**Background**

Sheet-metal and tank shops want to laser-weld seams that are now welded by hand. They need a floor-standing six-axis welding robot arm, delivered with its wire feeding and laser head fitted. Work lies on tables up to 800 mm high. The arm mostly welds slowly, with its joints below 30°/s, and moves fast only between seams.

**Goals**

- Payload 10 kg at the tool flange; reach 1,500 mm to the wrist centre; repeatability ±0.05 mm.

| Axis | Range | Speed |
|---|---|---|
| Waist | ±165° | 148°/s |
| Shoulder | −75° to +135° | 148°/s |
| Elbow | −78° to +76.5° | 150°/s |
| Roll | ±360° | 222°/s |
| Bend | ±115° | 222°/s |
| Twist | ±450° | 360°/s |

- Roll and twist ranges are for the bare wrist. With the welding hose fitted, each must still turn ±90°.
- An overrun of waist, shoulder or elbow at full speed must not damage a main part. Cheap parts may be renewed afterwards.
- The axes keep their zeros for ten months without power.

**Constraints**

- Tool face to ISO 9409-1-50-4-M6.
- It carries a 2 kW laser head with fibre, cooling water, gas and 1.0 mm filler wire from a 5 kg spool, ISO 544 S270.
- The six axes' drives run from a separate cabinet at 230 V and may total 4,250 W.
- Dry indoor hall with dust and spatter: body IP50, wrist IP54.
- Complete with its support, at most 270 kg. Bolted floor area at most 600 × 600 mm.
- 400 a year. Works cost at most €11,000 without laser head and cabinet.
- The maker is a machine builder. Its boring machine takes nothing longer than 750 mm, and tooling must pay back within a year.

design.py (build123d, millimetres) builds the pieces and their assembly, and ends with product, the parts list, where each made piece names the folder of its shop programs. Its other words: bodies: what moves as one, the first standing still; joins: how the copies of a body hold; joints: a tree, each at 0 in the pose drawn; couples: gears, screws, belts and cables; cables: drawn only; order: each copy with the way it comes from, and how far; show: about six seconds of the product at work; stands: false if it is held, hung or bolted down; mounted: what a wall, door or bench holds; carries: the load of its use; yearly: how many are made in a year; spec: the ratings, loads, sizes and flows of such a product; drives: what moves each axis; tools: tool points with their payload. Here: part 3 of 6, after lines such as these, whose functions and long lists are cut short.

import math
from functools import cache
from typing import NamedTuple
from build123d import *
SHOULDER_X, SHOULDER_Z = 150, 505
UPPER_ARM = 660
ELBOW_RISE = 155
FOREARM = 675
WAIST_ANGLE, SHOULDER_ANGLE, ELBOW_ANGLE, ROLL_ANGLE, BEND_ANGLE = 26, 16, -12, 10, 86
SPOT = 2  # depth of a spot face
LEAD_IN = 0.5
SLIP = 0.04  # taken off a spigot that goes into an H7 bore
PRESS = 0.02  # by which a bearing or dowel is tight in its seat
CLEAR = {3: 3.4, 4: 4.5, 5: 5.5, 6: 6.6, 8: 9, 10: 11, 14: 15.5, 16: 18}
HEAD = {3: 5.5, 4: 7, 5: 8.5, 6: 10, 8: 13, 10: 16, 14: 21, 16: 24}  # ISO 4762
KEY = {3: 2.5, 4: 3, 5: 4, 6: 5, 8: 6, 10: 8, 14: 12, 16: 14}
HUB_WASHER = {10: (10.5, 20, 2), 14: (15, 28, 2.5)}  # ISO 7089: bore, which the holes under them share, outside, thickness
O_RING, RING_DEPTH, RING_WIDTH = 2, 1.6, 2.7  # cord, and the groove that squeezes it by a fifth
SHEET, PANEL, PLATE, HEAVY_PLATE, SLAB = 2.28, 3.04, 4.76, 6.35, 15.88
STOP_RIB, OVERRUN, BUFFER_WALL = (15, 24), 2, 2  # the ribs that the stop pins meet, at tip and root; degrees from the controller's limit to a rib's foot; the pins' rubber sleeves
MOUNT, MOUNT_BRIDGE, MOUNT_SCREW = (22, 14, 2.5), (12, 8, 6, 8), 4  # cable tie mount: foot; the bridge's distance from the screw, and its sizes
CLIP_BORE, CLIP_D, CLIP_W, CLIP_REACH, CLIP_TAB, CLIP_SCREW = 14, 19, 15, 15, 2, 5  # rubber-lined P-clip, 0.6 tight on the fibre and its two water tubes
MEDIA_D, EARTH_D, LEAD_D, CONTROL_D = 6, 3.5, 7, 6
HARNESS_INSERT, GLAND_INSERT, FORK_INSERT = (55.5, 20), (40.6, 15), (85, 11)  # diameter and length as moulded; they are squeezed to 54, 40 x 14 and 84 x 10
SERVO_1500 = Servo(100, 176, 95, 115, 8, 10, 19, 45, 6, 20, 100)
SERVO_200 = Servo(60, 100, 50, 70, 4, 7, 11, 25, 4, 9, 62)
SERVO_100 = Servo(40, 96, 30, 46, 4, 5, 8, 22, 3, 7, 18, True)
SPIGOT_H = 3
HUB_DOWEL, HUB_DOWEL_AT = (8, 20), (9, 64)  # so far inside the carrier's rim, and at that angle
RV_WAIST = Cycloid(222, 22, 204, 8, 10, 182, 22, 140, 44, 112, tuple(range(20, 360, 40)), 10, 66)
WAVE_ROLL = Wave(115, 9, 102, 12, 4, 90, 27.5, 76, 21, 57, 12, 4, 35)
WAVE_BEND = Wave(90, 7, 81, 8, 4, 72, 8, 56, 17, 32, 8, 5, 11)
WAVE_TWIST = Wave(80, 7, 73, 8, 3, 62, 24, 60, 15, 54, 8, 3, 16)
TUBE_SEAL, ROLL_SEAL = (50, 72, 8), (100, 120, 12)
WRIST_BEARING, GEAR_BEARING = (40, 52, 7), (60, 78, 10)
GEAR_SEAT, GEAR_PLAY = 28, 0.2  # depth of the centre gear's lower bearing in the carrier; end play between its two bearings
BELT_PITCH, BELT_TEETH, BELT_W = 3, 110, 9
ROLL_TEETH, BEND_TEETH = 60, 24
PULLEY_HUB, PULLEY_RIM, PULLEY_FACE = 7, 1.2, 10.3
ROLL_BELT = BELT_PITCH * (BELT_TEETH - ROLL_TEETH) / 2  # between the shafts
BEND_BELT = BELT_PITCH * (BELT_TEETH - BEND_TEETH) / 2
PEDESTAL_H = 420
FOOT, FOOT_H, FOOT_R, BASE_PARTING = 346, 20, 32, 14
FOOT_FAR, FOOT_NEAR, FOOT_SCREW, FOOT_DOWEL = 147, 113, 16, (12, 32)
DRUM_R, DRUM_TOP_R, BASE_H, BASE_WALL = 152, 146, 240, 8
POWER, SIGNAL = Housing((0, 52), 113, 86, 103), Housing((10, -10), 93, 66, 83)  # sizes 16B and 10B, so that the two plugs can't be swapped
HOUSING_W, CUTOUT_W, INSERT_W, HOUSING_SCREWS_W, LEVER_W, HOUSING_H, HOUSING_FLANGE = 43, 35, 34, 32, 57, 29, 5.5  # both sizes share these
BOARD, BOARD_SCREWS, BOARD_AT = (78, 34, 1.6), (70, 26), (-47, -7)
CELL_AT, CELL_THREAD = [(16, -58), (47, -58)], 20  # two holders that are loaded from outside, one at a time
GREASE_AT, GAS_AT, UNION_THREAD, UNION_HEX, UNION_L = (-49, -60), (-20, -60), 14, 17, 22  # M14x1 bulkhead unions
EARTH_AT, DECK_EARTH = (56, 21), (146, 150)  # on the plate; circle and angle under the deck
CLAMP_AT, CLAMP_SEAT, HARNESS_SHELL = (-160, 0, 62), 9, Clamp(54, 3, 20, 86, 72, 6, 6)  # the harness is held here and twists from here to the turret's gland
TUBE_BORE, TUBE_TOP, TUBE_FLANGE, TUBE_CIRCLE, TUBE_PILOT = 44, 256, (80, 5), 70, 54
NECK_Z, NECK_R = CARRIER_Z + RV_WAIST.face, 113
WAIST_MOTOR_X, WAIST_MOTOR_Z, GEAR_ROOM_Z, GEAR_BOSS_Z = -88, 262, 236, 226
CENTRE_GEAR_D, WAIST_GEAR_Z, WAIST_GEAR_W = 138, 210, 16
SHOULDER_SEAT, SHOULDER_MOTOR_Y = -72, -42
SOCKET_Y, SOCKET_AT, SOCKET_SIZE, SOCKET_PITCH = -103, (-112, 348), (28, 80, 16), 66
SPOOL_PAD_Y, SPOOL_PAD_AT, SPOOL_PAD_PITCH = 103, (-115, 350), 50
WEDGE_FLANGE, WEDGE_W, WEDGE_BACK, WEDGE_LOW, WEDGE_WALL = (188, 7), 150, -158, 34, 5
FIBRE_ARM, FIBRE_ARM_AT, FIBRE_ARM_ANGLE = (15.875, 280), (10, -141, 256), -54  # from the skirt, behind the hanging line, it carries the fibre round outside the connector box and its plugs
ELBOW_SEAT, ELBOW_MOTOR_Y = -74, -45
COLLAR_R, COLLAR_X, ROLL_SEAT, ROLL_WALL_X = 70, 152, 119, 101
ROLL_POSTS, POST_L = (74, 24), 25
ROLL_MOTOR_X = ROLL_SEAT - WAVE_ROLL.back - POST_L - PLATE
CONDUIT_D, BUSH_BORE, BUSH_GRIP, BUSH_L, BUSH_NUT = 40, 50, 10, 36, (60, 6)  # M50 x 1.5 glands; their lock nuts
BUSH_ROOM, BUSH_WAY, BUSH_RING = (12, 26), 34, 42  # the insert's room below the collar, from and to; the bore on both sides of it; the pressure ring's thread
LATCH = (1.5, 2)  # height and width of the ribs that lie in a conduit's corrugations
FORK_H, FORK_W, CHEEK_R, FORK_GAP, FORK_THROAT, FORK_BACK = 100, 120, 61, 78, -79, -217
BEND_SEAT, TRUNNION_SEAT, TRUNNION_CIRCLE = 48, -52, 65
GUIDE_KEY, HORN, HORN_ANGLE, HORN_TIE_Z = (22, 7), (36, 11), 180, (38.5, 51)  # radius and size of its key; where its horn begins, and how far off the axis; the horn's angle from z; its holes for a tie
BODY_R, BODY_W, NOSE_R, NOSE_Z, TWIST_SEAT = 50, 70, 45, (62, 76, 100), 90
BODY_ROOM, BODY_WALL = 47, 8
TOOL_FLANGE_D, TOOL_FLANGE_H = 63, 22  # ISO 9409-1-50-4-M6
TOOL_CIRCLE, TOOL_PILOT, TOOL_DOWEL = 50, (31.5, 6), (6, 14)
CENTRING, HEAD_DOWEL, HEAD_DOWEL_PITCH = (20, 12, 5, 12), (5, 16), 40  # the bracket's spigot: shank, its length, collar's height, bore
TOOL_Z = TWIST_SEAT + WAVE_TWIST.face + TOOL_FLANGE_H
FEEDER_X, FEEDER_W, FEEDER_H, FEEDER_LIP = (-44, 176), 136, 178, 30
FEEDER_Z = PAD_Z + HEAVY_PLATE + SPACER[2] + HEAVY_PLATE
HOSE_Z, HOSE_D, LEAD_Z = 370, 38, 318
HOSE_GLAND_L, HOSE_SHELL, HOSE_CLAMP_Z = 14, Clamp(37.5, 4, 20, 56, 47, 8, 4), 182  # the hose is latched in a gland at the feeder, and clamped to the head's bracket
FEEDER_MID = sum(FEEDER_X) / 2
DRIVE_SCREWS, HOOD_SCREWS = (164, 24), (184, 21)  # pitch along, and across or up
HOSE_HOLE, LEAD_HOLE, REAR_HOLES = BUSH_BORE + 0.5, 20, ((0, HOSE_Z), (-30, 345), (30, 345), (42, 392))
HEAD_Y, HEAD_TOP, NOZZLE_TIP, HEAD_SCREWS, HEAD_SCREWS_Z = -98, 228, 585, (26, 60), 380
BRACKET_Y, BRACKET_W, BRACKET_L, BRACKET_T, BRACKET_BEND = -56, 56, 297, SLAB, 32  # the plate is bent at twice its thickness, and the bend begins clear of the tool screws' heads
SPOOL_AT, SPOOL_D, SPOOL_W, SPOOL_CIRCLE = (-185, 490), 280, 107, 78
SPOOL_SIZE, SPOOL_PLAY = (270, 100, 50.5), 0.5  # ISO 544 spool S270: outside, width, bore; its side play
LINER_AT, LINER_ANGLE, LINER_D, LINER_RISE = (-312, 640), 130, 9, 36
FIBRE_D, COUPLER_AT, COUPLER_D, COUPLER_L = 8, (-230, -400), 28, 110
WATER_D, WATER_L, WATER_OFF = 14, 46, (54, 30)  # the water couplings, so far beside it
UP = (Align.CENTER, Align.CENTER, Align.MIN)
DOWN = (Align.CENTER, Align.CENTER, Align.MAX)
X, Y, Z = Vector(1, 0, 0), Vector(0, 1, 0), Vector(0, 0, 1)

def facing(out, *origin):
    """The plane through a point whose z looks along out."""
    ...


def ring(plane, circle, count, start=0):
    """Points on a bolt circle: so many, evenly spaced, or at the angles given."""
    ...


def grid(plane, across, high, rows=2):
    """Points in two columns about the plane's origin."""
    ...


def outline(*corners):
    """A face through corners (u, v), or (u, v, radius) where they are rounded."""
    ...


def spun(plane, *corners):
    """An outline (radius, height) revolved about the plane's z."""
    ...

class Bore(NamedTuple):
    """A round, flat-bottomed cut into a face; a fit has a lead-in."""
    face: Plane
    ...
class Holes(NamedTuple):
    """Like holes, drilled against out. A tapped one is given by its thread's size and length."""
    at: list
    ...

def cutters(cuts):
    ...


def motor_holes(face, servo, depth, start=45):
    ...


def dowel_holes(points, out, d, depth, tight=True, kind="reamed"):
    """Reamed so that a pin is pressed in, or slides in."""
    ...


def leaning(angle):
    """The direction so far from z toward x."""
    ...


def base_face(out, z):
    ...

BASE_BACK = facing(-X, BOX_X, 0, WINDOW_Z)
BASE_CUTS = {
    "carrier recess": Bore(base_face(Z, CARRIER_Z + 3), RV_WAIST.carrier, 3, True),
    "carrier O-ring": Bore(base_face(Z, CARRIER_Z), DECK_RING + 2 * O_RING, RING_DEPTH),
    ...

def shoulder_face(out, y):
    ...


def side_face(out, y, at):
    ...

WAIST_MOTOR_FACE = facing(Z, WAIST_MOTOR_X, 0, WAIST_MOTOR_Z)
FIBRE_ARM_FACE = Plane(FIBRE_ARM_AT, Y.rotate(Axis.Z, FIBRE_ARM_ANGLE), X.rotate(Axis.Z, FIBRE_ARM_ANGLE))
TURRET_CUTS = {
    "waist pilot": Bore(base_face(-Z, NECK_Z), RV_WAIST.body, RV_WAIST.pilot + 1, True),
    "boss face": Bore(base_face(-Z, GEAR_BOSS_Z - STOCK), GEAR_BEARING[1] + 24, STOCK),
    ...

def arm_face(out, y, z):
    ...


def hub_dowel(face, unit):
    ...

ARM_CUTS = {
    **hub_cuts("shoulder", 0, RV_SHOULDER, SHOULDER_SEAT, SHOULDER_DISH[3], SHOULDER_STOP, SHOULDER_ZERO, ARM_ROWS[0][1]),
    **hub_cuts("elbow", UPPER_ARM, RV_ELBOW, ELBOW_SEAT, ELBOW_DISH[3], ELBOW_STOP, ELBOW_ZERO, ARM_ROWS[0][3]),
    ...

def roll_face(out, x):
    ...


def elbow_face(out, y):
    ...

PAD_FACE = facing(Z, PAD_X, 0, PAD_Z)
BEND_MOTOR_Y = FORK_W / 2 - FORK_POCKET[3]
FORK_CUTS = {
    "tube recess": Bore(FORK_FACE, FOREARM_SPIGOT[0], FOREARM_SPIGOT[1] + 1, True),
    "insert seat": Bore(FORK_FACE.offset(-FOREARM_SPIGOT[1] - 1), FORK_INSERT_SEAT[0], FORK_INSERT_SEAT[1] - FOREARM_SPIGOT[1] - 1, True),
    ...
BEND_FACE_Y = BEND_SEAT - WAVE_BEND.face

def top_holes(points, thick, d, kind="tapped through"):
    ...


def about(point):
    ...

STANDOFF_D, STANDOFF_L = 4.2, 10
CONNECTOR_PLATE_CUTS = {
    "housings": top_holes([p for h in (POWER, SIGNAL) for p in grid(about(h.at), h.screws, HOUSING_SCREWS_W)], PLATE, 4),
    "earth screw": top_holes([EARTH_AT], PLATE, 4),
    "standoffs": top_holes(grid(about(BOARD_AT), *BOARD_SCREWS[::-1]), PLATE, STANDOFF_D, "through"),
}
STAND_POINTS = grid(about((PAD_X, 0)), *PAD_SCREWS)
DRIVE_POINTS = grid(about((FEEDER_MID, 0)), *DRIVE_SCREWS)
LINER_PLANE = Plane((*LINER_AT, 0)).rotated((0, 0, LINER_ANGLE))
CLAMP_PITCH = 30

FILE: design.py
# ======== Bent pieces

def angle_section(path, thick, bend):
    """The section of a sheet whose outside follows the path, turning left at each corner."""
    points = [Vector(p) for p in path]
    lefts = [(b - a).normalized().rotate(Axis.Z, 90) for a, b in zip(points, points[1:])]
    inner = [p + sum(lefts[max(k - 1, 0):k + 1], Vector()) * thick for k, p in enumerate(points)]

    def side(line, r):
        return [(p.X, p.Y, r) if 0 < k < len(line) - 1 else (p.X, p.Y) for k, p in enumerate(line)]

    return outline(*side(points, bend + thick), *side(inner, bend)[::-1])


SHEET_BEND, CORNER_GAP, CLINCH_D, HOOD_FOOT, HOOD_HOLE = 2.3, 0.5, 5.4, 5, 5
CHASSIS_HALF, CHASSIS_H = FEEDER_W / 2 - SHEET, FEEDER_H - SHEET - SHEET_BEND
END_HALF = CHASSIS_HALF - SHEET - SHEET_BEND - CORNER_GAP  # half the width of the end walls
SIDE_X = (FEEDER_X[0] + SHEET + SHEET_BEND + CORNER_GAP, FEEDER_X[1] - SHEET - SHEET_BEND - CORNER_GAP)
FRONT_HOLES = [(0, HOSE_Z - FEEDER_Z, HOSE_HOLE), (0, LEAD_Z - FEEDER_Z, LEAD_HOLE)]
BACK_HOLES = [(y, z - FEEDER_Z, LEAD_HOLE) for y, z in REAR_HOLES]
HOOD_POINTS = [Vector(FEEDER_MID + way * HOOD_SCREWS[0] / 2, side * FEEDER_W / 2, z) for side, z in ((-1, HOOD_SCREWS[1]), (1, FEEDER_H - HOOD_SCREWS[1] + 4)) for way in (-1, 1)]


def make_feeder_chassis():
    """Floor, both end walls, the far side and a lip for the hood."""
    x0, x1 = FEEDER_X
    with BuildPart() as chassis:
        extrude(Plane.XZ * angle_section([(x0, CHASSIS_H), (x0, 0), (x1, 0), (x1, CHASSIS_H)], SHEET, SHEET_BEND), END_HALF, both=True)
        extrude(Plane.YZ.offset(SIDE_X[0]) * angle_section([(-CHASSIS_HALF, FEEDER_LIP), (-CHASSIS_HALF, 0), (CHASSIS_HALF, 0), (CHASSIS_HALF, CHASSIS_H)], SHEET, SHEET_BEND), SIDE_X[1] - SIDE_X[0], dir=X)
        add([cut for points, m in ((STAND_POINTS, 6), (DRIVE_POINTS, 5)) for cut in top_holes(points, SHEET, CLEAR[m], "through").cutter()], mode=Mode.SUBTRACT)
        for x, holes in ((x0, BACK_HOLES), (x1, FRONT_HOLES)):
            for y, z, d in holes:
                with Locations(facing(X, x, y, z)):
                    Cylinder(d / 2, 5 * SHEET, mode=Mode.SUBTRACT)
        with Locations([facing(Y, *p) for p in HOOD_POINTS]):
            Cylinder(CLINCH_D / 2, 5 * SHEET, mode=Mode.SUBTRACT)
    return chassis.part


def make_feeder_hood():
    """The near side, the top and a lip over the far side."""
    half = FEEDER_W / 2
    with BuildPart() as hood:
        extrude(Plane.YZ.offset(FEEDER_X[0]) * angle_section([(half, FEEDER_H - FEEDER_LIP), (half, FEEDER_H), (-half, FEEDER_H), (-half, HOOD_FOOT)], SHEET, SHEET_BEND), FEEDER_X[1] - FEEDER_X[0], dir=X)
        with Locations([facing(Y, *p) for p in HOOD_POINTS]):
            Cylinder(HOOD_HOLE / 2, 5 * SHEET, mode=Mode.SUBTRACT)
    return hood.part


BRACKET_TOE = TOOL_FLANGE_D / 2 + 3
BRACKET_FACE = BRACKET_Y - BRACKET_T
HEAD_POINTS = grid(facing(Y, 0, BRACKET_Y, HEAD_SCREWS_Z - TOOL_Z), *HEAD_SCREWS)
BRACKET_CUTS = {
    "tool screws": top_holes(ring(Plane.XY, TOOL_CIRCLE, 4, 45), BRACKET_T, CLEAR[6], "through"),
    "dowel": dowel_holes(ring(Plane.XY, TOOL_CIRCLE, 1, 90), -Z, TOOL_DOWEL[0], BRACKET_T, False),
    "spigot": dowel_holes([Vector()], -Z, CENTRING[0], BRACKET_T),
    "head screws": Holes(HEAD_POINTS, Y, CLEAR[5], BRACKET_T),
    "hose clamp": Holes(ring(facing(-Y, 0, BRACKET_FACE, HOSE_CLAMP_Z - TOOL_Z), HOSE_SHELL.pitch, 2), -Y, HOSE_SHELL.screw, BRACKET_T, "tapped through"),
    "head dowels": dowel_holes(ring(facing(-Y, 0, BRACKET_FACE, HEAD_SCREWS_Z - TOOL_Z), HEAD_DOWEL_PITCH, 2, 90), -Y, HEAD_DOWEL[0], HEAD_DOWEL[1] / 2, kind="reamed in a jig"),
}


def make_head_bracket():
    with BuildPart() as bracket:
        extrude(Plane.YZ * angle_section([(BRACKET_FACE, BRACKET_L), (BRACKET_FACE, 0), (BRACKET_TOE, 0)], BRACKET_T, BRACKET_BEND), BRACKET_W / 2, both=True)
        add(cutters(BRACKET_CUTS), mode=Mode.SUBTRACT)
    return bracket.part



def tube(bore, outside, z0, z1):
    return spun(Plane.XY, (bore / 2, z0), (outside / 2, z0), (outside / 2, z1), (bore / 2, z1))


def bought_holes(points, out, m, depth):
    return Holes(points, out, m, depth, "tapped through")


def less(solid, *holes):
    with BuildPart() as piece:
        add(solid)
        add([cut for h in holes for cut in h.cutter()], mode=Mode.SUBTRACT)
    return piece.part


@cache
def make_cap_screw(m, length):
    with BuildPart() as screw:
        Cylinder(HEAD[m] / 2, m, align=UP)
        Cylinder(m / 2, length, align=DOWN)
        with BuildSketch(Plane.XY.offset(m)):
            RegularPolygon(KEY[m] / 2, 6, major_radius=False)
        extrude(amount=-0.55 * m, mode=Mode.SUBTRACT)
    return screw.part


def make_socket_plug(d, length, collar, high, key):
    """A button head screw, set screw or screw plug."""
    with BuildPart() as plug:
        Cylinder(d / 2, length, align=DOWN)
        if high:
            Cone(collar / 2, collar / 2 - high / 3, high, align=UP)
        with BuildSketch(Plane.XY.offset(high)):
            RegularPolygon(key / 2, 6, major_radius=False)
        extrude(amount=-0.7 * key, mode=Mode.SUBTRACT)
    return plug.part


def make_standoff():
    return tube(3, STANDOFF_D, 0, STANDOFF_L)


def make_dowel(d, length):
    with BuildPart() as pin:
        Cylinder(d / 2, length, align=UP)
        chamfer(pin.edges().filter_by(GeomType.CIRCLE), d / 10)
    return pin.part


def make_diamond_pin(dowel, head):
    """Its shank is half a dowel. Its head is relieved toward the round pin or the pilot, along x, and bears on two lands only."""
    d, land, high = head
    flank = [(land / 2, -d / 2), (d / 3, 0), (land / 2, d / 2)]
    with BuildPart() as pin:
        Cylinder(d / 2, high, align=UP)
        chamfer(pin.edges().sort_by(Axis.Z)[-1], d / 10)
        extrude(outline(*flank, *[(-x, -y) for x, y in flank]), high, dir=Z, mode=Mode.INTERSECT)
        Cylinder(dowel[0] / 2, dowel[1] / 2, align=DOWN)
        chamfer(pin.edges().sort_by(Axis.Z)[0], d / 10)
    return pin.part


def make_inner_ring(bore, outside, width):
    """With the balls and their cage, which run in the outer ring's groove."""
    r, third = bore / 2, (outside - bore) / 6
    balls, low, high = r + 2.4 * third - 0.03, width / 4 + 0.03, 3 * width / 4 - 0.03
    return spun(Plane.XY, (r, 0, 0.3), (r + third, 0), (r + third, low), (balls, low), (balls, high), (r + third, high), (r + third, width), (r, width, 0.3))


def make_outer_ring(bore, outside, width):
    r, third = outside / 2, (outside - bore) / 6
    groove, low, high = r - 0.6 * third, width / 4, 3 * width / 4
    return spun(Plane.XY, (r - third, 0), (r, 0, 0.3), (r, width, 0.3), (r - third, width), (r - third, high), (groove, high), (groove, low), (r - third, low))


def make_clinch_nut():
    with BuildPart() as nut:
        add(tube(4, 7.9, 0, 2))
        add(tube(4, CLINCH_D, -0.9, 0))
    return nut.part


def post_thread():
    return bought_holes([Vector(0, 0, POST_L)], Z, 4, 9)


def make_post():
    """Hexagon standoff M4, male and female."""
    with BuildPart() as post:
        with BuildSketch():
            RegularPolygon(3.5, 6, major_radius=False, rotation=30)
        extrude(amount=POST_L)
        Cylinder(2, 6, align=DOWN)
    return less(post.part, post_thread())


def make_lip_seal(shaft, bore, width):
    r, big = shaft / 2, bore / 2
    return spun(Plane.XY, (r + 1, 0), (big, 0), (big, width), (big - 1.5, width), (big - 1.5, 1.5), (r + 3, 1.5), (r + 3, width - 1), (r, width - 1), (r, width - 2.5))


def make_buffer(pin, length):
    """A sleeve that is stretched over a stop pin."""
    return tube(pin - 0.3, pin + 2 * BUFFER_WALL, 0, length)


def make_deck_plug():
    return spun(Plane.XY, (0, -8), (CLEAR[6] / 2 - 0.3, -8), (CLEAR[6] / 2 + 0.5, -5), (CLEAR[6] / 2 + 0.5, 0), (5, 0), (5, 1.5), (0, 1.5))


CLAMP_RISE = CLAMP_AT[2] - BASE_PARTING - BASE_WALL
HARNESS_CLAMP_HOLE = bought_holes([Vector()], -Z, 8, 14)


def ear_holes(c, z, depth):
    return Holes(ring(base_face(Z, z), c.pitch, 2, 90), Z, CLEAR[c.screw], depth, sink=(HEAD[c.screw] + 1, c.bore / 2))


def make_clamp_cap(c):
    """Half a shell about x, with its two ears."""
    with BuildPart() as cap:
        with BuildSketch(Plane.YZ):
            Circle(c.bore / 2 + c.wall)
            Rectangle(c.wide, 2 * c.ear)
            Circle(c.bore / 2, mode=Mode.SUBTRACT)
        extrude(amount=c.long / 2, both=True)
        split(bisect_by=Plane.XY)
    return less(cap.part, ear_holes(c, c.ear, c.ear))


HARNESS_EAR_HOLES = bought_holes(ring(base_face(Z, CLAMP_RISE), HARNESS_SHELL.pitch, 2, 90), Z, HARNESS_SHELL.screw, HARNESS_SHELL.ear)


def make_harness_clamp():
    """The lower half, on its boss."""
    c = HARNESS_SHELL
    with BuildPart() as clamp:
        Cylinder(8, CLAMP_RISE, align=UP)
        with Locations(facing(X, 0, 0, CLAMP_RISE)):
            Cylinder(c.bore / 2 + c.wall, c.long)
            Box(c.wide, 2 * c.ear, c.long)
            Cylinder(c.bore / 2, c.long, mode=Mode.SUBTRACT)
        split(bisect_by=base_face(-Z, CLAMP_RISE))
    return less(clamp.part, HARNESS_CLAMP_HOLE, HARNESS_EAR_HOLES)


SADDLE_H = BRACKET_FACE - HEAD_Y


def hose_rib(side):
    """Half a rib, for the corrugation that lies in the middle of the hose clamp."""
    rib = Plane.YZ * tube(HOSE_D - 2 * LATCH[0], HOSE_D + 2, -LATCH[1] / 2, LATCH[1] / 2)
    return rib.split(base_face(side, 0))


def make_hose_saddle():
    c = HOSE_SHELL
    with BuildPart() as saddle:
        Box(c.long, c.wide, SADDLE_H, align=DOWN)
        with Locations(Plane.YZ):
            Cylinder(c.bore / 2, c.long, mode=Mode.SUBTRACT)
        add(hose_rib(-Z))
    return less(saddle.part, ear_holes(c, 0, SADDLE_H))


def make_hose_cap():
    with BuildPart() as cap:
        add([make_clamp_cap(HOSE_SHELL), hose_rib(Z)])
    return cap.part


def make_fibre_clip():
    """Band and rubber lining are drawn as one"""
    with BuildPart() as clip:
        with BuildSketch(Plane.XZ):
            with Locations((-CLIP_W / 2, 0)):
                Rectangle(CLIP_REACH + CLIP_W / 2, CLIP_TAB, align=Align.MIN)
            with Locations((CLIP_REACH, CLIP_D / 2)):
                Circle(CLIP_D / 2)
                Circle(CLIP_BORE / 2, mode=Mode.SUBTRACT)
        extrude(amount=CLIP_W / 2, both=True)
        Cylinder(CLEAR[CLIP_SCREW] / 2, CLIP_TAB, align=UP, mode=Mode.SUBTRACT)
    return clip.part


def make_tie_mount():
    far, long, wide, high = MOUNT_BRIDGE
    with BuildPart() as mount:
        with Locations((far / 2, 0)):
            Box(*MOUNT, align=UP)
        Cylinder(CLEAR[MOUNT_SCREW] / 2, MOUNT[2], align=UP, mode=Mode.SUBTRACT)
        with Locations((far, 0)):
            Box(long, wide, high, align=UP)
        with Locations((far, 0, MOUNT[2])):
            Box(long - 3, wide, high - MOUNT[2] - 1.5, align=UP, mode=Mode.SUBTRACT)
    return mount.part


def make_bush(bore, seat, collar, grip, lip=0):
    """A rubber bush; with a lip it snaps into sheet."""
    with BuildPart() as bush:
        add(spun(Plane.XY, (bore / 2, 0), (collar / 2, 0), (collar / 2, 2, 0.8), (bore / 2, 2, 0.8)))
        add(tube(bore, seat, -grip, 0))
        if lip:
            add(tube(bore, seat + 2 * lip, -grip - 2, -grip))
    return bush.part


def make_gland(conduit, long):
    """It latches in the conduit's corrugations."""
    with BuildPart() as body:
        add(make_bush(conduit, BUSH_BORE, BUSH_BORE + 8, long))
        add(tube(conduit - 2 * LATCH[0], conduit, -LATCH[1], 0))
    return body.part


def make_conduit_bush():
    """A gland with a shoulder for the insert, and a thread for the ring that presses it."""
    with BuildPart() as bush:
        add(make_gland(CONDUIT_D, BUSH_L))
        add(tube(BUSH_WAY, CONDUIT_D, -BUSH_ROOM[0], -BUSH_GRIP))
        add(tube(0, BUSH_RING, -BUSH_L, -BUSH_ROOM[1]), mode=Mode.SUBTRACT)
    return bush.part


def make_pressure_ring():
    with BuildPart() as pressure_ring:
        add(make_panel_nut(BUSH_WAY, BUSH_RING - 1))
        add(tube(BUSH_WAY, BUSH_RING, BUSH_ROOM[1] - BUSH_L, 0))
    return pressure_ring.part


def make_blanking_pin(d):
    with BuildPart() as pin:
        Cylinder(d / 2, GLAND_INSERT[1], align=DOWN)
        Cylinder(d / 2 + 0.5, 1.5, align=UP)
    return pin.part


def make_sealing_grommet(d):
    """It grips a cable or tube in the back cover."""
    with BuildPart() as grommet:
        add(make_bush(LEAD_HOLE - 4, LEAD_HOLE + 1.4, LEAD_HOLE + 5, PANEL, 0.3))
        with BuildSketch():
            Circle(LEAD_HOLE / 2)
            Circle(d / 2, mode=Mode.SUBTRACT)
        extrude(amount=-PANEL)
    return grommet.part


def make_washer(bore, outside, thick):
    return tube(bore, outside, 0, thick)


def make_o_ring(bore):
    with BuildPart() as seal:
        Torus((bore + O_RING) / 2, O_RING / 2)
    return seal.part


def make_union():
    """It takes a tube at each end."""
    with BuildPart() as union:
        with BuildSketch():
            RegularPolygon(UNION_HEX / 2, 6, major_radius=False, rotation=30)
        extrude(amount=5)
        add(tube(0, 12, 5, 13))
        Cylinder(UNION_THREAD / 2, UNION_L, align=DOWN)
        add([tube(0, 4, -UNION_L, 13), tube(0, MEDIA_D, -3, 13), tube(0, MEDIA_D, -UNION_L, 16 - UNION_L)], mode=Mode.SUBTRACT)
    return union.part


def make_union_plug():
    return spun(Plane.XY, (0, -16), (MEDIA_D / 2, -16), (MEDIA_D / 2, 6), (5, 6), (5, 12), (0, 12))


FITTING_H, NUT_H = 19, 4


def make_grease_fitting():
    with BuildPart() as fitting:
        with BuildSketch():
            RegularPolygon(6, 6, major_radius=False)
        extrude(amount=4)
        Cylinder(5.9, FITTING_H, align=UP)
        Cylinder(3, 5, align=DOWN)
        add([tube(0, 3, -5, FITTING_H), tube(0, MEDIA_D, 2, FITTING_H)], mode=Mode.SUBTRACT)
    return fitting.part


def make_panel_nut(thread, flats, high=NUT_H):
    with BuildPart() as nut:
        with BuildSketch():
            RegularPolygon(flats / 2, 6, major_radius=False, rotation=30)
            Circle(thread / 2, mode=Mode.SUBTRACT)
        extrude(amount=high)
    return nut.part


# ---- Servo motors: frame, stator, rotor, brake and encoder of one unit

def servo_zones(s):
    """Where stator, brake and encoder end, behind the flange."""
    return -0.56 * s.length, -0.8 * s.length, -s.length


def servo_section(s):
    notch = s.circle / 2 * math.sqrt(0.5) - HEAD[s.screw] / 2 - 0.6
    with BuildSketch() as section:
        Rectangle(s.frame, s.frame)
        with GridLocations(2 * notch + s.frame, 2 * notch + s.frame, 2, 2):
            RectangleRounded(s.frame, s.frame, HEAD[s.screw] / 2, mode=Mode.SUBTRACT)
    return section.face()


def servo_plugs(s):
    """Mouths of the power plug and the encoder plug."""
    out, back = (s.plug / 2, s.frame / 10) if s.flying else (s.plug, 0)
    return [Vector(s.frame / 2 + out, side * s.frame / 8, -s.plug_at - back) for side in (-1, 1)]


def servo_outlets(s):
    with BuildPart() as outlets:
        with Locations([(s.frame / 2, p.Y, -s.plug_at) for p in servo_plugs(s)]):
            Box(s.plug, s.frame / 4 - 1, s.frame / 5, align=(Align.MIN, Align.CENTER, Align.CENTER))
    return outlets.part


def make_servo_frame(s):
    stator = servo_zones(s)[0]
    with BuildPart() as frame:
        with BuildSketch():
            RectangleRounded(s.frame, s.frame, s.frame / 14)
        extrude(amount=-s.flange)
        extrude(servo_section(s), stator, dir=Z)
        Cylinder((s.spigot - SLIP) / 2, SPIGOT_H, align=UP)
        if s.flying:
            add(servo_outlets(s))
        add(tube(0, 0.76 * s.frame, stator + 4, -s.flange - 3), mode=Mode.SUBTRACT)
        add(tube(0, s.shaft + 0.1, stator, SPIGOT_H), mode=Mode.SUBTRACT)
        with PolarLocations(s.circle / 2, 4, 45):
            Cylinder(CLEAR[s.screw] / 2, s.flange, align=DOWN, mode=Mode.SUBTRACT)
    return frame.part


def make_servo_stator(s):
    return tube(0.46 * s.frame + 1, 0.76 * s.frame, servo_zones(s)[0] + 6, -s.flange - 5)


def shaft_thread(s):
    return bought_holes([Vector(0, 0, s.shaft_length)], Z, s.key, 16)


def keyed(s, start, end, play=0):
    """The motor's shaft with its key, or the hole that takes them."""
    with BuildPart() as shaft:
        with BuildSketch(Plane.XY.offset(start)):
            Circle(s.shaft / 2 + play)
            Rectangle(s.shaft / 2 + 0.4 * s.key + 10 * play, s.key + 2 * play, align=(Align.MIN, Align.CENTER))
        extrude(amount=end - start)
    return shaft.part


def make_servo_rotor(s):
    stator, brake, back = servo_zones(s)
    with BuildPart() as rotor:
        add(tube(0, s.shaft, back + 5, SPIGOT_H + 5))
        add(keyed(s, SPIGOT_H + 5, s.shaft_length))
        add(tube(0, 0.46 * s.frame, stator + 7, -s.flange - 6))  # magnets
        add(tube(0, 0.6 * s.frame, stator - 6, stator - 3))  # brake disc
        add(tube(0, 0.5 * s.frame, back + 8, back + 9))  # code disc
    return less(rotor.part, shaft_thread(s)) if s.shaft > 12 else rotor.part


def make_servo_brake(s):
    stator, brake, _ = servo_zones(s)
    with BuildPart() as housing:
        extrude(Plane.XY.offset(brake) * servo_section(s), stator - brake, dir=Z)
        if not s.flying:
            add(servo_outlets(s))
        add(tube(0, 0.6 * s.frame + 2, stator - 6.3, stator), mode=Mode.SUBTRACT)
        add(tube(0, s.shaft + 0.1, brake, stator), mode=Mode.SUBTRACT)
    return housing.part


def make_servo_encoder(s):
    _, brake, back = servo_zones(s)
    r = 0.38 * s.frame
    return spun(Plane.XY, (0, back), (r, back, 3), (r, brake), (r - 2, brake), (r - 2, back + 2), (0, back + 2))


# ---- Cycloidal reducers

RV_LIP, RV_BEARING_W, RV_ECCENTRIC, RV_LOBES = 6, 14, 1.3, 39  # crankshafts, pins and balls are left out


def rv_sizes(u):
    """Radius of the pin ring and of the main bearings' seats; z of the two bearings."""
    return u.body / 2 - 9, u.carrier / 2 - 8, -u.pilot, u.face - RV_LIP - 4 - RV_BEARING_W


def rv_threads(u):
    return bought_holes(ring(base_face(Z, u.face), u.out_circle, u.out_angles), Z, u.out_screw, 21)


def make_rv_case(u):
    pins, r, top, low = rv_sizes(u)[0], (u.body - SLIP) / 2, u.face - RV_LIP, -(u.pilot + RING_WIDTH) / 2
    case = spun(Plane.XY, (pins, -u.pilot), (r - LEAD_IN, -u.pilot), (r, LEAD_IN - u.pilot), (r, low), (r - RING_DEPTH, low), (r - RING_DEPTH, low + RING_WIDTH), (r, low + RING_WIDTH), (r, 0), (u.flange / 2, 0),
                (u.flange / 2, u.thick), (r, u.thick), (r, top), (u.carrier / 2 + 0.1, top), (u.carrier / 2 + 0.1, top - 3), (pins, top - 3))
    return less(case, Holes(ring(base_face(Z, u.thick), u.circle, u.screws, 180 / u.screws), Z, CLEAR[u.screw], u.thick))


def rv_dowel(u):
    return Holes(hub_dowel(base_face(Z, u.face), u), Z, HUB_DOWEL[0] + PRESS, HUB_DOWEL[1] / 2 + 2)


GEAR_SEATS = [Bore(base_face(-Z, -RV_WAIST.pilot), GEAR_BEARING[1], GEAR_SEAT, True), Bore(base_face(-Z, -RV_WAIST.pilot), GEAR_BEARING[1] - 5, GEAR_SEAT + 1)]


def make_rv_carrier(u, *cuts):
    _, seat, rear, front = rv_sizes(u)
    r, core, seat = (u.carrier - SLIP) / 2, u.bore / 2 + 12, seat - 0.03
    carrier = spun(Plane.XY, (u.bore / 2, rear), (seat, rear), (seat, rear + RV_BEARING_W), (core, rear + RV_BEARING_W), (core, front), (seat, front), (seat, front + RV_BEARING_W + 0.05),
                   (r, front + RV_BEARING_W + 0.05), (r, u.face - LEAD_IN), (r - LEAD_IN, u.face), (u.bore / 2, u.face))
    return less(carrier, rv_threads(u), *cuts)


@cache
def make_rv_bearing(u):
    pins, seat, _, _ = rv_sizes(u)
    return tube(2 * seat, 2 * pins, 0, RV_BEARING_W)


def rv_disc_width(u):
    _, _, rear, front = rv_sizes(u)
    return (front - rear - RV_BEARING_W) / 2


@cache
def make_rv_disc(u):
    r = rv_sizes(u)[0] - RV_ECCENTRIC - 0.2
    with BuildPart() as disc:
        with BuildSketch():
            with Locations((RV_ECCENTRIC, 0)):
                Circle(r)
                with PolarLocations(r, RV_LOBES):
                    Circle(r / 20, mode=Mode.SUBTRACT)
            Circle(u.bore / 2 + 12, mode=Mode.SUBTRACT)
        extrude(amount=rv_disc_width(u) - 1)
    return disc.part


def make_pilot_ring(u):
    return make_o_ring(u.body - SLIP - 2 * RING_DEPTH)


def make_input_gear(s, hub, hub_end, pinion, end, grip):
    """The reducer's input gear, keyed to the motor's shaft and drawn on by one screw, which goes in with sealant."""
    with BuildPart() as gear:
        add(spun(Plane.XY, (0, SPIGOT_H + 1), (hub / 2, SPIGOT_H + 1), (hub / 2, hub_end), (pinion / 2, hub_end + 4), (pinion / 2, end), (0, end)))
        add(keyed(s, 0, s.shaft_length, 0.01), mode=Mode.SUBTRACT)
    return less(gear.part, Holes([Vector(0, 0, s.shaft_length + grip)], Z, CLEAR[s.key], grip, sink=(HEAD[s.key] + 1, s.key + 1)))


CENTRE_GEAR_Z = WAIST_GEAR_Z - 2
GEAR_BEARINGS_Z = GEAR_BOSS_Z - GEAR_PLAY, NECK_Z + RV_WAIST.pilot - GEAR_SEAT  # in the turret, and in the carrier


def make_centre_gear():
    """The wheel that the motor drives and the pinion that drives the cranks, between two journals."""
    bore, (upper, lower) = TUBE_SEAL[0] + 3, (z - CENTRE_GEAR_Z for z in GEAR_BEARINGS_Z)
    with BuildPart() as gear:
        add(tube(bore, CENTRE_GEAR_D, 0, WAIST_GEAR_W))
        add(tube(bore, GEAR_BEARING[1] - 2, -WAIST_GEAR_W, 0))
        add(tube(bore, GEAR_BEARING[0] + 5, lower + GEAR_BEARING[2], upper))
        add(tube(bore, GEAR_BEARING[0] + PRESS, lower, upper + GEAR_BEARING[2] - 1))
    return gear.part


# ---- Strain wave units

INPUT_END, INPUT_D, INPUT_CIRCLE, INPUT_BORE = -33.5, 42, 35.5, 29  # the roll unit's hollow shaft
ROLL_POST_HOLES = bought_holes(grid(base_face(-Z, -WAVE_ROLL.back), *ROLL_POSTS), -Z, 4, 8)
ROLL_INPUT_HOLES = bought_holes(ring(base_face(-Z, INPUT_END), INPUT_CIRCLE, 6), -Z, 3, 5.5)
TWIST_MOTOR_HOLES = bought_holes(ring(base_face(-Z, -WAVE_TWIST.back), SERVO_100.circle, 4, 45), -Z, SERVO_100.screw, 7)
TWIST_MOTOR_SEAT = Bore(base_face(-Z, -WAVE_TWIST.back), SERVO_100.spigot, SPIGOT_H + 0.5, True)


def wave_threads(u, start=0):
    return bought_holes(ring(base_face(Z, u.face), u.out_circle, u.out_screws, start), Z, u.out_screw, 10)


def make_wave_housing(u, flange_z, *cuts):
    with BuildPart() as housing:
        add(tube(u.shaft + 0.1, u.body - SLIP, -u.back, 1))
        add(tube(u.output + 0.1, max(u.body - SLIP, u.output + 6), 1, u.face - 4))
        add(tube(u.body - 2, u.flange, flange_z, flange_z + u.thick))
        add(tube(0, u.output + 0.1, 1, u.face), mode=Mode.SUBTRACT)
    return less(housing.part, Holes(ring(base_face(Z, flange_z + u.thick), u.circle, u.screws, 180 / u.screws), Z, CLEAR[u.screw], u.thick), *cuts)


def make_wave_output(u, start=0, spigot=None):
    with BuildPart() as output:
        add(spun(Plane.XY, (u.shaft / 2 + 0.05, 1.1), ((u.output - SLIP) / 2, 1.1), ((u.output - SLIP) / 2, u.face - LEAD_IN), (u.output / 2 - LEAD_IN, u.face), (u.shaft / 2 + 0.05, u.face)))
        if spigot:
            add(tube(0, spigot[0] - SLIP, u.face, u.face + spigot[1]))
    return less(output.part, wave_threads(u, start))


def make_roll_generator():
    with BuildPart() as shaft:
        add(tube(INPUT_BORE, WAVE_ROLL.shaft, INPUT_END, WAVE_ROLL.face - 1))
        add(tube(INPUT_BORE, INPUT_D, INPUT_END, -WAVE_ROLL.back - 0.1))
    return less(shaft.part, ROLL_INPUT_HOLES)


PULLEY_START = PLATE + 0.5  # from a motor's flange to its pulley's hub
PULLEY_L = PULLEY_HUB + 2 * PULLEY_RIM + PULLEY_FACE
BELT_MID = PULLEY_START + PULLEY_HUB + PULLEY_RIM + PULLEY_FACE / 2


def make_bend_generator():
    """Its shaft points up and ends like the motor's, so both take pulleys that differ only in the flange's side."""
    with BuildPart() as shaft:
        add(tube(0, WAVE_BEND.shaft, BEND_FACE_Y - BEND_MOTOR_Y + 2, SPIGOT_H + 5))
        add(keyed(SERVO_200, SPIGOT_H + 5, SERVO_200.shaft_length))
    return shaft.part


def make_twist_generator():
    with BuildPart() as hub:
        add(tube(0, WAVE_TWIST.shaft, SPIGOT_H + 1, WAVE_TWIST.back + 8))
        add(keyed(SERVO_100, 0, SERVO_100.shaft_length + 1, 0.01), mode=Mode.SUBTRACT)
    return hub.part


# ---- Belts and pulleys, HTD 3M

BELT_BACK, BELT_LAND, BELT_TOOTH, GROOVE = 0.8, 0.38, ((-1, 0), (-0.5, 1.1), (0.5, 1.1), (1, 0)), (2.1, 1.3)
HUB_D = 20
SET_SCREW = bought_holes([Vector(0, HUB_D / 2, PULLEY_HUB / 2)], Y, 4, 5)


def pitch_radius(teeth):
    return teeth * BELT_PITCH / (2 * math.pi)


HUB_SIDE, FAR_SIDE = PULLEY_HUB, PULLEY_L - PULLEY_RIM  # each pulley has one flange, and the two of a belt have theirs on opposite sides, so that it slides on unstretched


def toothed_rim(teeth, flange):
    r = pitch_radius(teeth) - BELT_LAND
    with BuildPart() as rim:
        with BuildSketch(Plane.XY.offset(PULLEY_HUB)):
            Circle(r)
            with PolarLocations(r, teeth, 180 / teeth):
                Rectangle(2 * GROOVE[1], GROOVE[0], mode=Mode.SUBTRACT)
        extrude(amount=PULLEY_L - PULLEY_HUB)
        add(tube(0, 2 * r + 4, flange, flange + PULLEY_RIM))
    return rim.part


def make_pulley(teeth, flange):
    with BuildPart() as pulley:
        add(toothed_rim(teeth, flange))
        Cylinder(HUB_D / 2, PULLEY_HUB, align=UP)
        add(keyed(SERVO_200, 0, PULLEY_L, 0.01), mode=Mode.SUBTRACT)
    return less(pulley.part, SET_SCREW)


HOLLOW_PULLEY_SEAT = ROLL_SEAT + INPUT_END - ROLL_MOTOR_X - PULLEY_START


def make_hollow_pulley():
    with BuildPart() as pulley:
        add(toothed_rim(ROLL_TEETH, FAR_SIDE))
        add([tube(0, INPUT_BORE, 0, PULLEY_L), tube(0, INPUT_D + 0.02, HOLLOW_PULLEY_SEAT, PULLEY_L)], mode=Mode.SUBTRACT)
    return less(pulley.part, Holes(ring(base_face(-Z, PULLEY_HUB), INPUT_CIRCLE, 6), -Z, CLEAR[3], PULLEY_L))


def make_belt(teeth, span):
    r = pitch_radius(teeth)

    def point(s, out):
        """So far round the loop from the top of the first pulley, and so far outside the pitch line."""
        half, s = divmod(s, span + math.pi * r)
        turn = max(s - span, 0) / r
        x, y = min(s, span) + (r + out) * math.sin(turn), (r + out) * math.cos(turn)
        return (span - x, -y) if half else (x, y)

    with BuildPart() as belt:
        with BuildSketch():
            with Locations((span / 2, 0)):
                SlotCenterToCenter(span, 2 * (r + BELT_BACK))
            add(outline(*[point((k + 0.5) * BELT_PITCH + u, -BELT_LAND - deep) for k in range(BELT_TEETH) for u, deep in BELT_TOOTH]), mode=Mode.SUBTRACT)
        extrude(amount=BELT_W / 2, both=True)
    return belt.part


# ---- Electrics

def make_harness_socket(h):
    """Bulkhead housing with its two locking levers, and its insert, which reaches through the plate."""
    with BuildPart() as socket:
        with BuildSketch(Plane.XY.offset(HOUSING_H / 2)):
            RectangleRounded(h.flange + 18, LEVER_W, 6)
            RectangleRounded(h.flange + 6, LEVER_W - 6, 3, mode=Mode.SUBTRACT)
            Rectangle(h.cutout / 2, LEVER_W, mode=Mode.SUBTRACT)
            with GridLocations(h.cutout / 2 + 8, 0, 2, 1):
                Rectangle(8, LEVER_W - 2)
        extrude(amount=8)
        with BuildSketch():
            RectangleRounded(h.flange, HOUSING_W, 4)
            with GridLocations(h.screws, HOUSING_SCREWS_W, 2, 2):
                Circle(CLEAR[4] / 2, mode=Mode.SUBTRACT)
        extrude(amount=HOUSING_FLANGE)
        Box(h.cutout + 6, HOUSING_W - 2, HOUSING_H, align=UP)
        Box(h.cutout - 3, INSERT_W, INSERT_DEPTH, align=DOWN)
        with Locations((0, 0, 14)):
            Box(h.cutout, CUTOUT_W, HOUSING_H, align=UP, mode=Mode.SUBTRACT)
    return socket.part


INSERT_DEPTH = 12
CELL, CELL_TOP, CELL_HOLDER_L, CELL_CAP = (14.5, 50.5), 1, 54, (17, 6)  # IEC size 14505; the cap's thread and its length
CONTACT, CONTACT_ROOM = (11, 2, 0.3), 1.8  # a dished spring contact: outside, free height, sheet; its height against the cell
CELL_FLOOR, CELL_ROOF = CELL_TOP - CELL[1] - CONTACT_ROOM, CELL_TOP + CONTACT_ROOM
TAG, TAG_SLEEVE = (4.3, 8.5, 0.8), (4.9, 7.8, 18.3)  # ring terminal M4: hole, ring, thickness; the sleeve's diameter, from, to
LOCK_WASHER = (4.1, 7.6, 0.9)  # DIN 127 B, pressed flat


def make_cell_holder():
    """A barrel with a contact in its floor and one in its cap. The strip in its wall that leads back from the cap is left out"""
    bore, mouth = CELL[0] / 2 + 0.25, CELL_CAP[0] / 2
    return spun(Plane.XY, (0, -CELL_HOLDER_L), (CELL_THREAD / 2, -CELL_HOLDER_L), (CELL_THREAD / 2, 0), (13, 0), (13, 3), (mouth, 3), (mouth, 2 - CELL_CAP[1]), (bore, 2 - CELL_CAP[1]), (bore, CELL_FLOOR), (0, CELL_FLOOR))

def make_cell_cap():
    bore, mouth = CELL[0] / 2 + 0.25, CELL_CAP[0] / 2
    return spun(Plane.XY, (0, CELL_ROOF - 3), (bore, CELL_ROOF - 3), (bore, -CELL_CAP[1]), (mouth, -CELL_CAP[1]), (mouth, 0), (11, 0), (11, 9, 1), (0, 9))


def make_cell_contact():
    d, high, sheet = CONTACT
    return spun(Plane.XY, (0, high - sheet), (1.5, high - sheet), (d / 2 - 1, 0), (d / 2, 0), (d / 2, sheet), (d / 2 - 1, sheet), (1.5, high), (0, high))


def make_cell():
    with BuildPart() as cell:
        Cylinder(CELL[0] / 2, CELL[1], align=DOWN)
    return cell.part


def make_earth_tag():
    d, start, end = TAG_SLEEVE
    with BuildPart() as tag:
        with BuildSketch():
            Circle(TAG[1] / 2)
            Rectangle(start + 1, 3.4, align=(Align.MIN, Align.CENTER))
            Circle(TAG[0] / 2, mode=Mode.SUBTRACT)
        extrude(amount=TAG[2])
        with Locations(facing(X, start, 0, d / 2 + 0.05)):
            Cylinder(d / 2, end - start, align=UP)
    return tag.part


def make_feeder_socket():
    wide, high, deep = SOCKET_SIZE
    with BuildPart() as socket:
        with BuildSketch():
            RectangleRounded(wide, high, 3)
            with PolarLocations(SOCKET_PITCH / 2, 2, 90):
                Circle(CLEAR[4] / 2, mode=Mode.SUBTRACT)
        extrude(amount=6)
        Box(wide - 4, high - 26, deep, align=UP)
        Cylinder(8, deep + 16, align=UP)
    return socket.part


# ---- Welding gear

WIRE_Z = HOSE_Z - FEEDER_Z - SHEET
DRIVE_L, ROLL_D, ROLLER_Y = 136, 38, -6


def make_wire_drive():
    """Upright with both wire guides and the pressure roll, and the gear motor behind it."""
    with BuildPart() as drive:
        with BuildSketch():
            RectangleRounded(DRIVE_SCREWS[0] + 14, DRIVE_SCREWS[1] + 16, 4)
            with GridLocations(*DRIVE_SCREWS, 2, 2):
                Circle(CLEAR[5] / 2, mode=Mode.SUBTRACT)
        extrude(amount=4)
        with Locations((0, 14, 0)):
            Box(DRIVE_L, 12, WIRE_Z + 50, align=UP)
        with Locations([(side * (DRIVE_L / 2 - 15), 0, WIRE_Z) for side in (-1, 1)]):
            Box(30, 36, 44)
        with Locations(facing(Y, 0, ROLLER_Y, WIRE_Z + ROLL_D / 2 + 0.5)):
            Cylinder(ROLL_D / 2, 14, align=UP)
        with Locations(facing(Y, 0, 20, WIRE_Z - ROLL_D / 2 - 0.5)):
            Cylinder(24, 40, align=UP)
            Cylinder(5.05, 30, mode=Mode.SUBTRACT)
    return drive.part


def make_feed_roll():
    with BuildPart() as roll:
        Cylinder(ROLL_D / 2, 13, align=UP)
        Cylinder(5, 38, align=UP)
    return roll.part


SPOOL_BACK, AXLE_D, WIRE_PACK_R, CLAMP_GRIP = 10, 50, 90, 18
SPOOL_HOLES = bought_holes(ring(base_face(-Z, 0), SPOOL_CIRCLE, 4, 20), -Z, 8, SPOOL_BACK + 5.5)
AXLE_HOLE = bought_holes([Vector(0, 0, SPOOL_BACK + SPOOL_W)], Z, 8, 16)
CLAMP_HOLES = Holes(ring(base_face(Z, CLAMP_GRIP), CLAMP_PITCH, 2, 90), Z, CLEAR[5], CLAMP_GRIP, sink=(10, LINER_RISE))


def make_spool_holder():
    with BuildPart() as holder:
        Cylinder(SPOOL_CIRCLE / 2 + 18, SPOOL_BACK, align=UP)
        Cylinder(SPOOL_CIRCLE / 2 + 12, SPOOL_BACK + 6, align=UP)
        Cylinder(AXLE_D / 2, SPOOL_BACK + SPOOL_W, align=UP)
    return less(holder.part, SPOOL_HOLES, AXLE_HOLE)


def make_spool_case():
    r, hub, top = SPOOL_D / 2, SPOOL_CIRCLE / 2 + 12, SPOOL_BACK + SPOOL_W
    case = spun(Plane.XY, (hub, SPOOL_BACK), (r, SPOOL_BACK, 12), (r, top), (r - 2, top), (r - 2, SPOOL_BACK + 2, 10), (hub, SPOOL_BACK + 2))
    out = X.rotate(Axis.Z, -LINER_ANGLE)
    with BuildPart() as pierced:
        add(case)
        with Locations(Plane(out * r + Z * LINER_RISE, z_dir=out)):
            Cylinder(LINER_D / 2 + 1.5, 8, mode=Mode.SUBTRACT)
    return pierced.part


def make_spool_lid():
    return tube(CLEAR[8], SPOOL_D, 0, 3)


def make_wire_spool():
    r, long, bore = SPOOL_SIZE[0] / 2, SPOOL_SIZE[1], SPOOL_SIZE[2] / 2
    return spun(Plane.XY, (bore, 0), (r, 0), (r, 5), (WIRE_PACK_R, 5), (WIRE_PACK_R, long - 5), (r, long - 5), (r, long), (bore, long))


def make_liner_clamp():
    with BuildPart() as clamp:
        Box(40, CLAMP_PITCH + 14, LINER_RISE + 9, align=UP)
        with Locations(facing(X, 0, 0, LINER_RISE)):
            Cylinder(LINER_D / 2, 40, mode=Mode.SUBTRACT)
    return less(clamp.part, CLAMP_HOLES)


HEAD_HOLES = bought_holes(grid(facing(Y, 0, BRACKET_FACE - HEAD_Y, HEAD_SCREWS_Z), *HEAD_SCREWS), Y, 5, 11)
HEAD_DOWELS = Holes(ring(facing(Y, 0, BRACKET_FACE - HEAD_Y, HEAD_SCREWS_Z), HEAD_DOWEL_PITCH, 2, 90), Y, HEAD_DOWEL[0] + PRESS, HEAD_DOWEL[1] / 2 + 1)
HEAD_ROWS = [(17, HEAD_TOP), (17, 254), (23, 256), (23, 262), (21, 264), (21, 330), (19, 334), (19, 368), (23, 370), (23, 380), (16, 384), (16, 404), (24, 408), (24, 438)]  # radius, z
HEAD_BLOCK, MODULE, MODULE_AT, MODULE_PLUG = (64, 58, 58), (112, 46, 100), (-100, 405), (-64, 290)
HEAD_ADJUSTERS = (24, 420, 7, 26)  # the two screws that centre the beam: pitch, z, diameter of the head, its top's distance from the axis
SEAM, MODULE_SEAMS, DRAWER = 0.8, (-72, -146), (40, 14, 474)  # width and depth of a seam; x of the module's two joints; the window drawer's width, height and z
GAS_PORT, GUIDE_MOUTH, GUIDE_TIP = (-24, -18), Vector(-30, 20, 520), Vector(-5, 3.5, 590)


def make_head_barrel():
    """Fibre connector, collimator and the spine that the bracket holds."""
    with BuildPart() as barrel:
        add(spun(Plane.XY, (0, HEAD_TOP), *HEAD_ROWS, (0, HEAD_ROWS[-1][1])))
        with Locations((0, BRACKET_FACE - HEAD_Y, HEAD_SCREWS_Z)):
            Box(HEAD_SCREWS[0] + 16, 18, HEAD_SCREWS[1] + 24, align=(Align.CENTER, Align.MAX, Align.CENTER))
        pitch, z, d, top = HEAD_ADJUSTERS
        with Locations([facing(-Y, side * pitch / 2, -top, z) for side in (-1, 1)]):
            Cylinder(d / 2, top / 2, align=DOWN)
        with BuildSketch(facing(-Y, 0, -top, z)):
            with GridLocations(pitch, 0, 2, 1):
                RegularPolygon(KEY[4] / 2, 6, major_radius=False)
        extrude(amount=-2, mode=Mode.SUBTRACT)
        add(tube(0, 20, HEAD_TOP + 30, HEAD_ROWS[-1][1]), mode=Mode.SUBTRACT)
    return less(barrel.part, HEAD_HOLES, HEAD_DOWELS)


def make_head_block():
    """Focus lens and protective window."""
    with BuildPart() as block:
        with BuildSketch(Plane.XY.offset(HEAD_ROWS[-1][1])):
            RectangleRounded(*HEAD_BLOCK[:2], 10)
            Circle(10, mode=Mode.SUBTRACT)
        extrude(amount=HEAD_BLOCK[2])
        chamfer(block.faces().sort_by(Axis.Z)[-1].outer_wire().edges(), 5)
        with BuildSketch(facing(-Y, 0, -HEAD_BLOCK[1] / 2, DRAWER[2])):
            Rectangle(*DRAWER[:2])
            Rectangle(DRAWER[0] - 2 * SEAM, DRAWER[1] - 2 * SEAM, mode=Mode.SUBTRACT)
        extrude(amount=-SEAM, mode=Mode.SUBTRACT)
    return block.part


def make_nozzle():
    top = HEAD_ROWS[-1][1] + HEAD_BLOCK[2]
    return spun(Plane.XY, (9, top), (13, top), (13, NOZZLE_TIP - 40), (5, NOZZLE_TIP), (3, NOZZLE_TIP), (9, NOZZLE_TIP - 40))


def make_wire_guide():
    """It leads the filler wire into the pool, just ahead of the nozzle."""
    along, top = GUIDE_TIP - GUIDE_MOUTH, HEAD_ROWS[-1][1] + HEAD_BLOCK[2]
    with BuildPart() as guide:
        with Locations((-20, 13, top)):
            Box(10, 10, 50, align=UP)
        add(spun(Plane(GUIDE_MOUTH, z_dir=along), (0, 0), (4.5, 0), (4.5, 36), (3, 38), (3, along.length - 14), (1.2, along.length), (0, along.length)))
        with Locations(Plane(GUIDE_MOUTH, z_dir=along)):
            Cylinder(0.6, along.length, align=UP, mode=Mode.SUBTRACT)
    return guide.part


def make_wobble_module():
    top = MODULE_AT[1] - MODULE[2] / 2
    with BuildPart() as module:
        with Locations((MODULE_AT[0], 0, MODULE_AT[1])):
            Box(*MODULE)
        fillet(module.edges().filter_by(Axis.Y), 7)
        with BuildSketch(*(facing(X, x, 0, MODULE_AT[1]) for x in MODULE_SEAMS)):
            Rectangle(*MODULE[1:])
            Rectangle(MODULE[1] - 2 * SEAM, MODULE[2] - 2 * SEAM, mode=Mode.SUBTRACT)
        extrude(amount=SEAM, mode=Mode.SUBTRACT)
        with Locations((-HEAD_BLOCK[0] / 2, 0, HEAD_ROWS[-1][1] - 30)):
            Box(16, 36, 46, align=(Align.MAX, Align.CENTER, Align.MIN))
        add(spun(about((MODULE_PLUG[0], 0)), (0, MODULE_PLUG[1]), (5, MODULE_PLUG[1]), (9, MODULE_PLUG[1] + 18), (9, top - 22), (7, top - 22), (7, top + 1), (0, top + 1)))
    return module.part


def make_coupler():
    return spun(Plane.XY, (0, 0), (6, 0), (COUPLER_D / 2, 24), (COUPLER_D / 2, COUPLER_L - 30), (8, COUPLER_L - 30), (8, COUPLER_L), (0, COUPLER_L))


def make_water_coupling():
    return spun(Plane.XY, (0, 0), (5, 0), (5, 12), (WATER_D / 2, 12), (WATER_D / 2, WATER_L - 16), (4, WATER_L - 16), (4, WATER_L), (0, WATER_L))


# ======== Where the links and drives stand

TURRET = Pos(0, 0, PEDESTAL_H)
BASE = TURRET * Rot(0, 0, -WAIST_ANGLE)
ARM = TURRET * Pos(SHOULDER_X, 0, SHOULDER_Z) * Rot(0, SHOULDER_ANGLE, 0)
ELBOW = ARM * Pos(0, 0, UPPER_ARM) * Rot(0, ELBOW_ANGLE, 0)
ROLL = ELBOW * Pos(0, 0, ELBOW_RISE) * Rot(ROLL_ANGLE, 0, 0)
FORK = ROLL * Pos(FOREARM, 0, 0)
WRIST = FORK * Rot(0, 90 + BEND_ANGLE, 0)


def on(frame, plane):
    return frame * plane.location


def lift(z):
    return Pos(0, 0, z)


WAIST_MOTOR = on(TURRET, Plane(WAIST_MOTOR_FACE.origin, X, -Z))
SHOULDER_MOTOR = on(TURRET, Plane((SHOULDER_X, SHOULDER_MOTOR_Y, SHOULDER_Z), -X - Z, -Y))
ELBOW_MOTOR = on(ELBOW, Plane((0, ELBOW_MOTOR_Y, 0), Z, -Y))
ROLL_MOTOR = on(ELBOW, Plane((ROLL_MOTOR_X, 0, ELBOW_RISE - ROLL_BELT), Z, X))
BEND_MOTOR = on(FORK, Plane((-BEND_BELT, BEND_MOTOR_Y, 0), -X, Y))
TWIST_MOTOR = on(WRIST, Plane((0, 0, TWIST_SEAT - WAVE_TWIST.back), X, Z))
WAIST_CASE, WAIST_CARRIER = (on(frame, base_face(-Z, NECK_Z)) for frame in (TURRET, BASE))
SHOULDER_CASE, SHOULDER_CARRIER = on(TURRET, shoulder_face(-Y, SHOULDER_SEAT)), on(ARM, arm_face(-Y, SHOULDER_SEAT, 0))
ELBOW_CASE, ELBOW_CARRIER = on(ELBOW, elbow_face(-Y, ELBOW_SEAT)), on(ARM, arm_face(-Y, ELBOW_SEAT, UPPER_ARM))
ROLL_UNIT, ROLL_OUTPUT = on(ELBOW, roll_face(X, ROLL_SEAT)), on(ROLL, facing(X, ROLL_SEAT, 0, 0))
BEND_UNIT, BEND_OUTPUT = (on(frame, elbow_face(-Y, BEND_SEAT)) for frame in (FORK, WRIST))
TWIST_UNIT = WRIST * lift(TWIST_SEAT)
ROLL_FLANGE = ROLL_OUTPUT * lift(WAVE_ROLL.face)
HOLLOW_PULLEY = on(ELBOW, roll_face(X, ROLL_MOTOR_X + PULLEY_START))
BEND_PLATE, BEND_INPUT = (on(FORK, facing(Y, x, BEND_MOTOR_Y, 0)) for x in (-BEND_BELT, 0))
PULLEYS = [place * lift(PULLEY_START) for place in (ROLL_MOTOR, BEND_MOTOR, BEND_INPUT)]
CONNECTOR_PLATE = on(BASE, BASE_BACK)
BOARD_PLACE = on(CONNECTOR_PLATE, Plane((*BOARD_AT, PLATE - STANDOFF_L), Y, -Z))
POWER_PLACE, SIGNAL_PLACE, GREASE_UNION, GAS_UNION, *CELL_PLACES = (CONNECTOR_PLATE * Pos(*at, PLATE) for at in (POWER.at, SIGNAL.at, GREASE_AT, GAS_AT, *CELL_AT))
GREASE_FITTING, HARNESS_CLAMP = BASE * BASE_CUTS["grease port"].seats()[0], BASE * Pos(*CLAMP_AT) * lift(-CLAMP_RISE)
TAG_PLACES = [on(CONNECTOR_PLATE, Plane((*EARTH_AT, 0), -X, -Z)), on(BASE, Plane(BASE_CUTS["earth screw"].at[0], -X, -Z)),  # each on a spot that is kept bare of paint
              on(ARM, Plane(ARM_CUTS["earth screw"].at[0], -Z, -Y)), on(FORK, Plane(FORK_CUTS["earth screw"].at[0], -X, -Y))]
TAG_BODIES = "base", "base", "upper arm", "forearm"
MOUNT_PLACES = [*(on(ARM, Plane(at, Z, -Y)) for at in ARM_CUTS["tie mounts"].at), on(FORK, Plane(FORK_CUTS["tie mount"].at[0], X, -Y))]
FIBRE_ARM_PLACE = on(TURRET, FIBRE_ARM_FACE)
CLIP_PLACES = [*(on(ARM, Plane(at, -X, -Y)) for at in ARM_CUTS["fibre clips"].at), on(FIBRE_ARM_PLACE, Plane(Z * FIBRE_ARM[1], -X, Z))]
HARNESS_CAP, HOSE_CLAMP = HARNESS_CLAMP * lift(CLAMP_RISE), on(WRIST, Plane((0, HEAD_Y, HOSE_CLAMP_Z), Z, -Y))
BEND_SLEEVE = on(WRIST, Plane((0, -BODY_ROOM / 2, 0), leaning(HORN_ANGLE), -Y))
STAND = on(ELBOW, PAD_FACE)
SOCKET = on(TURRET, side_face(-Y, SOCKET_Y, SOCKET_AT))
COVER_FACES = [on(FORK, elbow_face(Y * side, side * FORK_W / 2)) for side in (1, -1)]
TRUNNION_PLACE = on(FORK, elbow_face(Y, TRUNNION_SEAT))
TOOL_FLANGE, BRACKET, LASER_HEAD = WRIST * lift(TOOL_Z - TOOL_FLANGE_H), WRIST * lift(TOOL_Z), WRIST * Pos(0, HEAD_Y, 0)
FEEDER = ELBOW * lift(FEEDER_Z)
WIRE_DRIVE = FEEDER * Pos(FEEDER_MID, 0, SHEET)
FEED_ROLL = on(WIRE_DRIVE, facing(Y, 0, ROLLER_Y, WIRE_Z - ROLL_D / 2 - 0.5))
SPOOL_BRACKET = on(TURRET, Plane.XZ.offset(-SPOOL_PAD_Y - HEAVY_PLATE))
SPOOL = on(SPOOL_BRACKET, facing(-Z, *SPOOL_AT, 0))
LINER_CLAMP = on(SPOOL_BRACKET, LINER_PLANE) * Rot(180, 0, 0)

# Hub, end of the hub, pinion, end of the pinion, grip of the screw
WAIST_GEAR, SHOULDER_GEAR, ELBOW_GEAR = (40, 32, 37, 55, 4), (30, 52, 22, 88, 38), (25, 46, 18, 74, 34)


class Screws(NamedTuple):
    body: str
    places: list
    m: int
    length: int


def screws(body, frame, holes, grip, m, length):
    return Screws(body, [frame * seat for seat in holes.seats(grip)], m, length)


def end_screw(body, motor, servo, gear, length):
    return screws(body, motor, shaft_thread(servo), gear[4], servo.key, length)


def plate_screws(body, motor):
    return screws(body, motor, motor_holes(base_face(-Z, 0), SERVO_200, PLATE), SERVO_200.flange, 4, 12)


def hub_screws(holes, m, length):
    return screws("upper arm", ARM, holes, HUB_WASHER[m][2], m, length)


def earth_screw(k, length):
    return Screws(TAG_BODIES[k], [TAG_PLACES[k] * lift(TAG[2] + LOCK_WASHER[2])], 4, length)


# Screws of reducers, motors and links are class 12.9, and go two diameters deep into cast aluminium (the bend motor's plate: 1.6). The earth screws have spring lock washers, all others medium thread locker.
SCREWS = {
    "Foot bolt": screws("base", BASE, BASE_CUTS["foot bolts"], 0, FOOT_SCREW, 35),
    "Carrier screw": screws("base", BASE, BASE_CUTS["carrier screws"], 0, 10, 35),
    "Cable tube screw": screws("base", BASE, BASE_CUTS["tube screws"], TUBE_FLANGE[1], 4, 12),
    "Connector plate screw": screws("base", BASE, BASE_CUTS["plate screws"], PLATE, 5, 12),
    "Harness socket screw": screws("base", CONNECTOR_PLATE, CONNECTOR_PLATE_CUTS["housings"], HOUSING_FLANGE, 4, 10),
    "Plate earth screw": earth_screw(0, 6),
    "Base earth screw": earth_screw(1, 8),
    "Arm earth screw": earth_screw(2, 10),
    "Fork earth screw": earth_screw(3, 10),
    "Board screw": screws("base", BOARD_PLACE, top_holes(grid(Plane.XY, *BOARD_SCREWS), BOARD[2], 3), 0, 3, 6),
    "Harness clamp screw": screws("base", BASE, BASE_CUTS["clamp screw"], 0, 8, 25),
    "Harness cap screw": screws("base", HARNESS_CLAMP, HARNESS_EAR_HOLES, HARNESS_SHELL.ear, HARNESS_SHELL.screw, 16),
    "Waist reducer screw": screws("turret", TURRET, TURRET_CUTS["waist reducer"], RV_WAIST.thick, 10, 40),
    "Waist motor screw": screws("turret", TURRET, TURRET_CUTS["waist motor"], SERVO_1500.flange, 8, 20),
    "Waist pinion screw": end_screw("waist rotor", WAIST_MOTOR, SERVO_1500, WAIST_GEAR, 16),
    "Wedge cover screw": screws("turret", TURRET, TURRET_CUTS["wedge cover"], WEDGE_FLANGE[1] - SPOT, 5, 12),
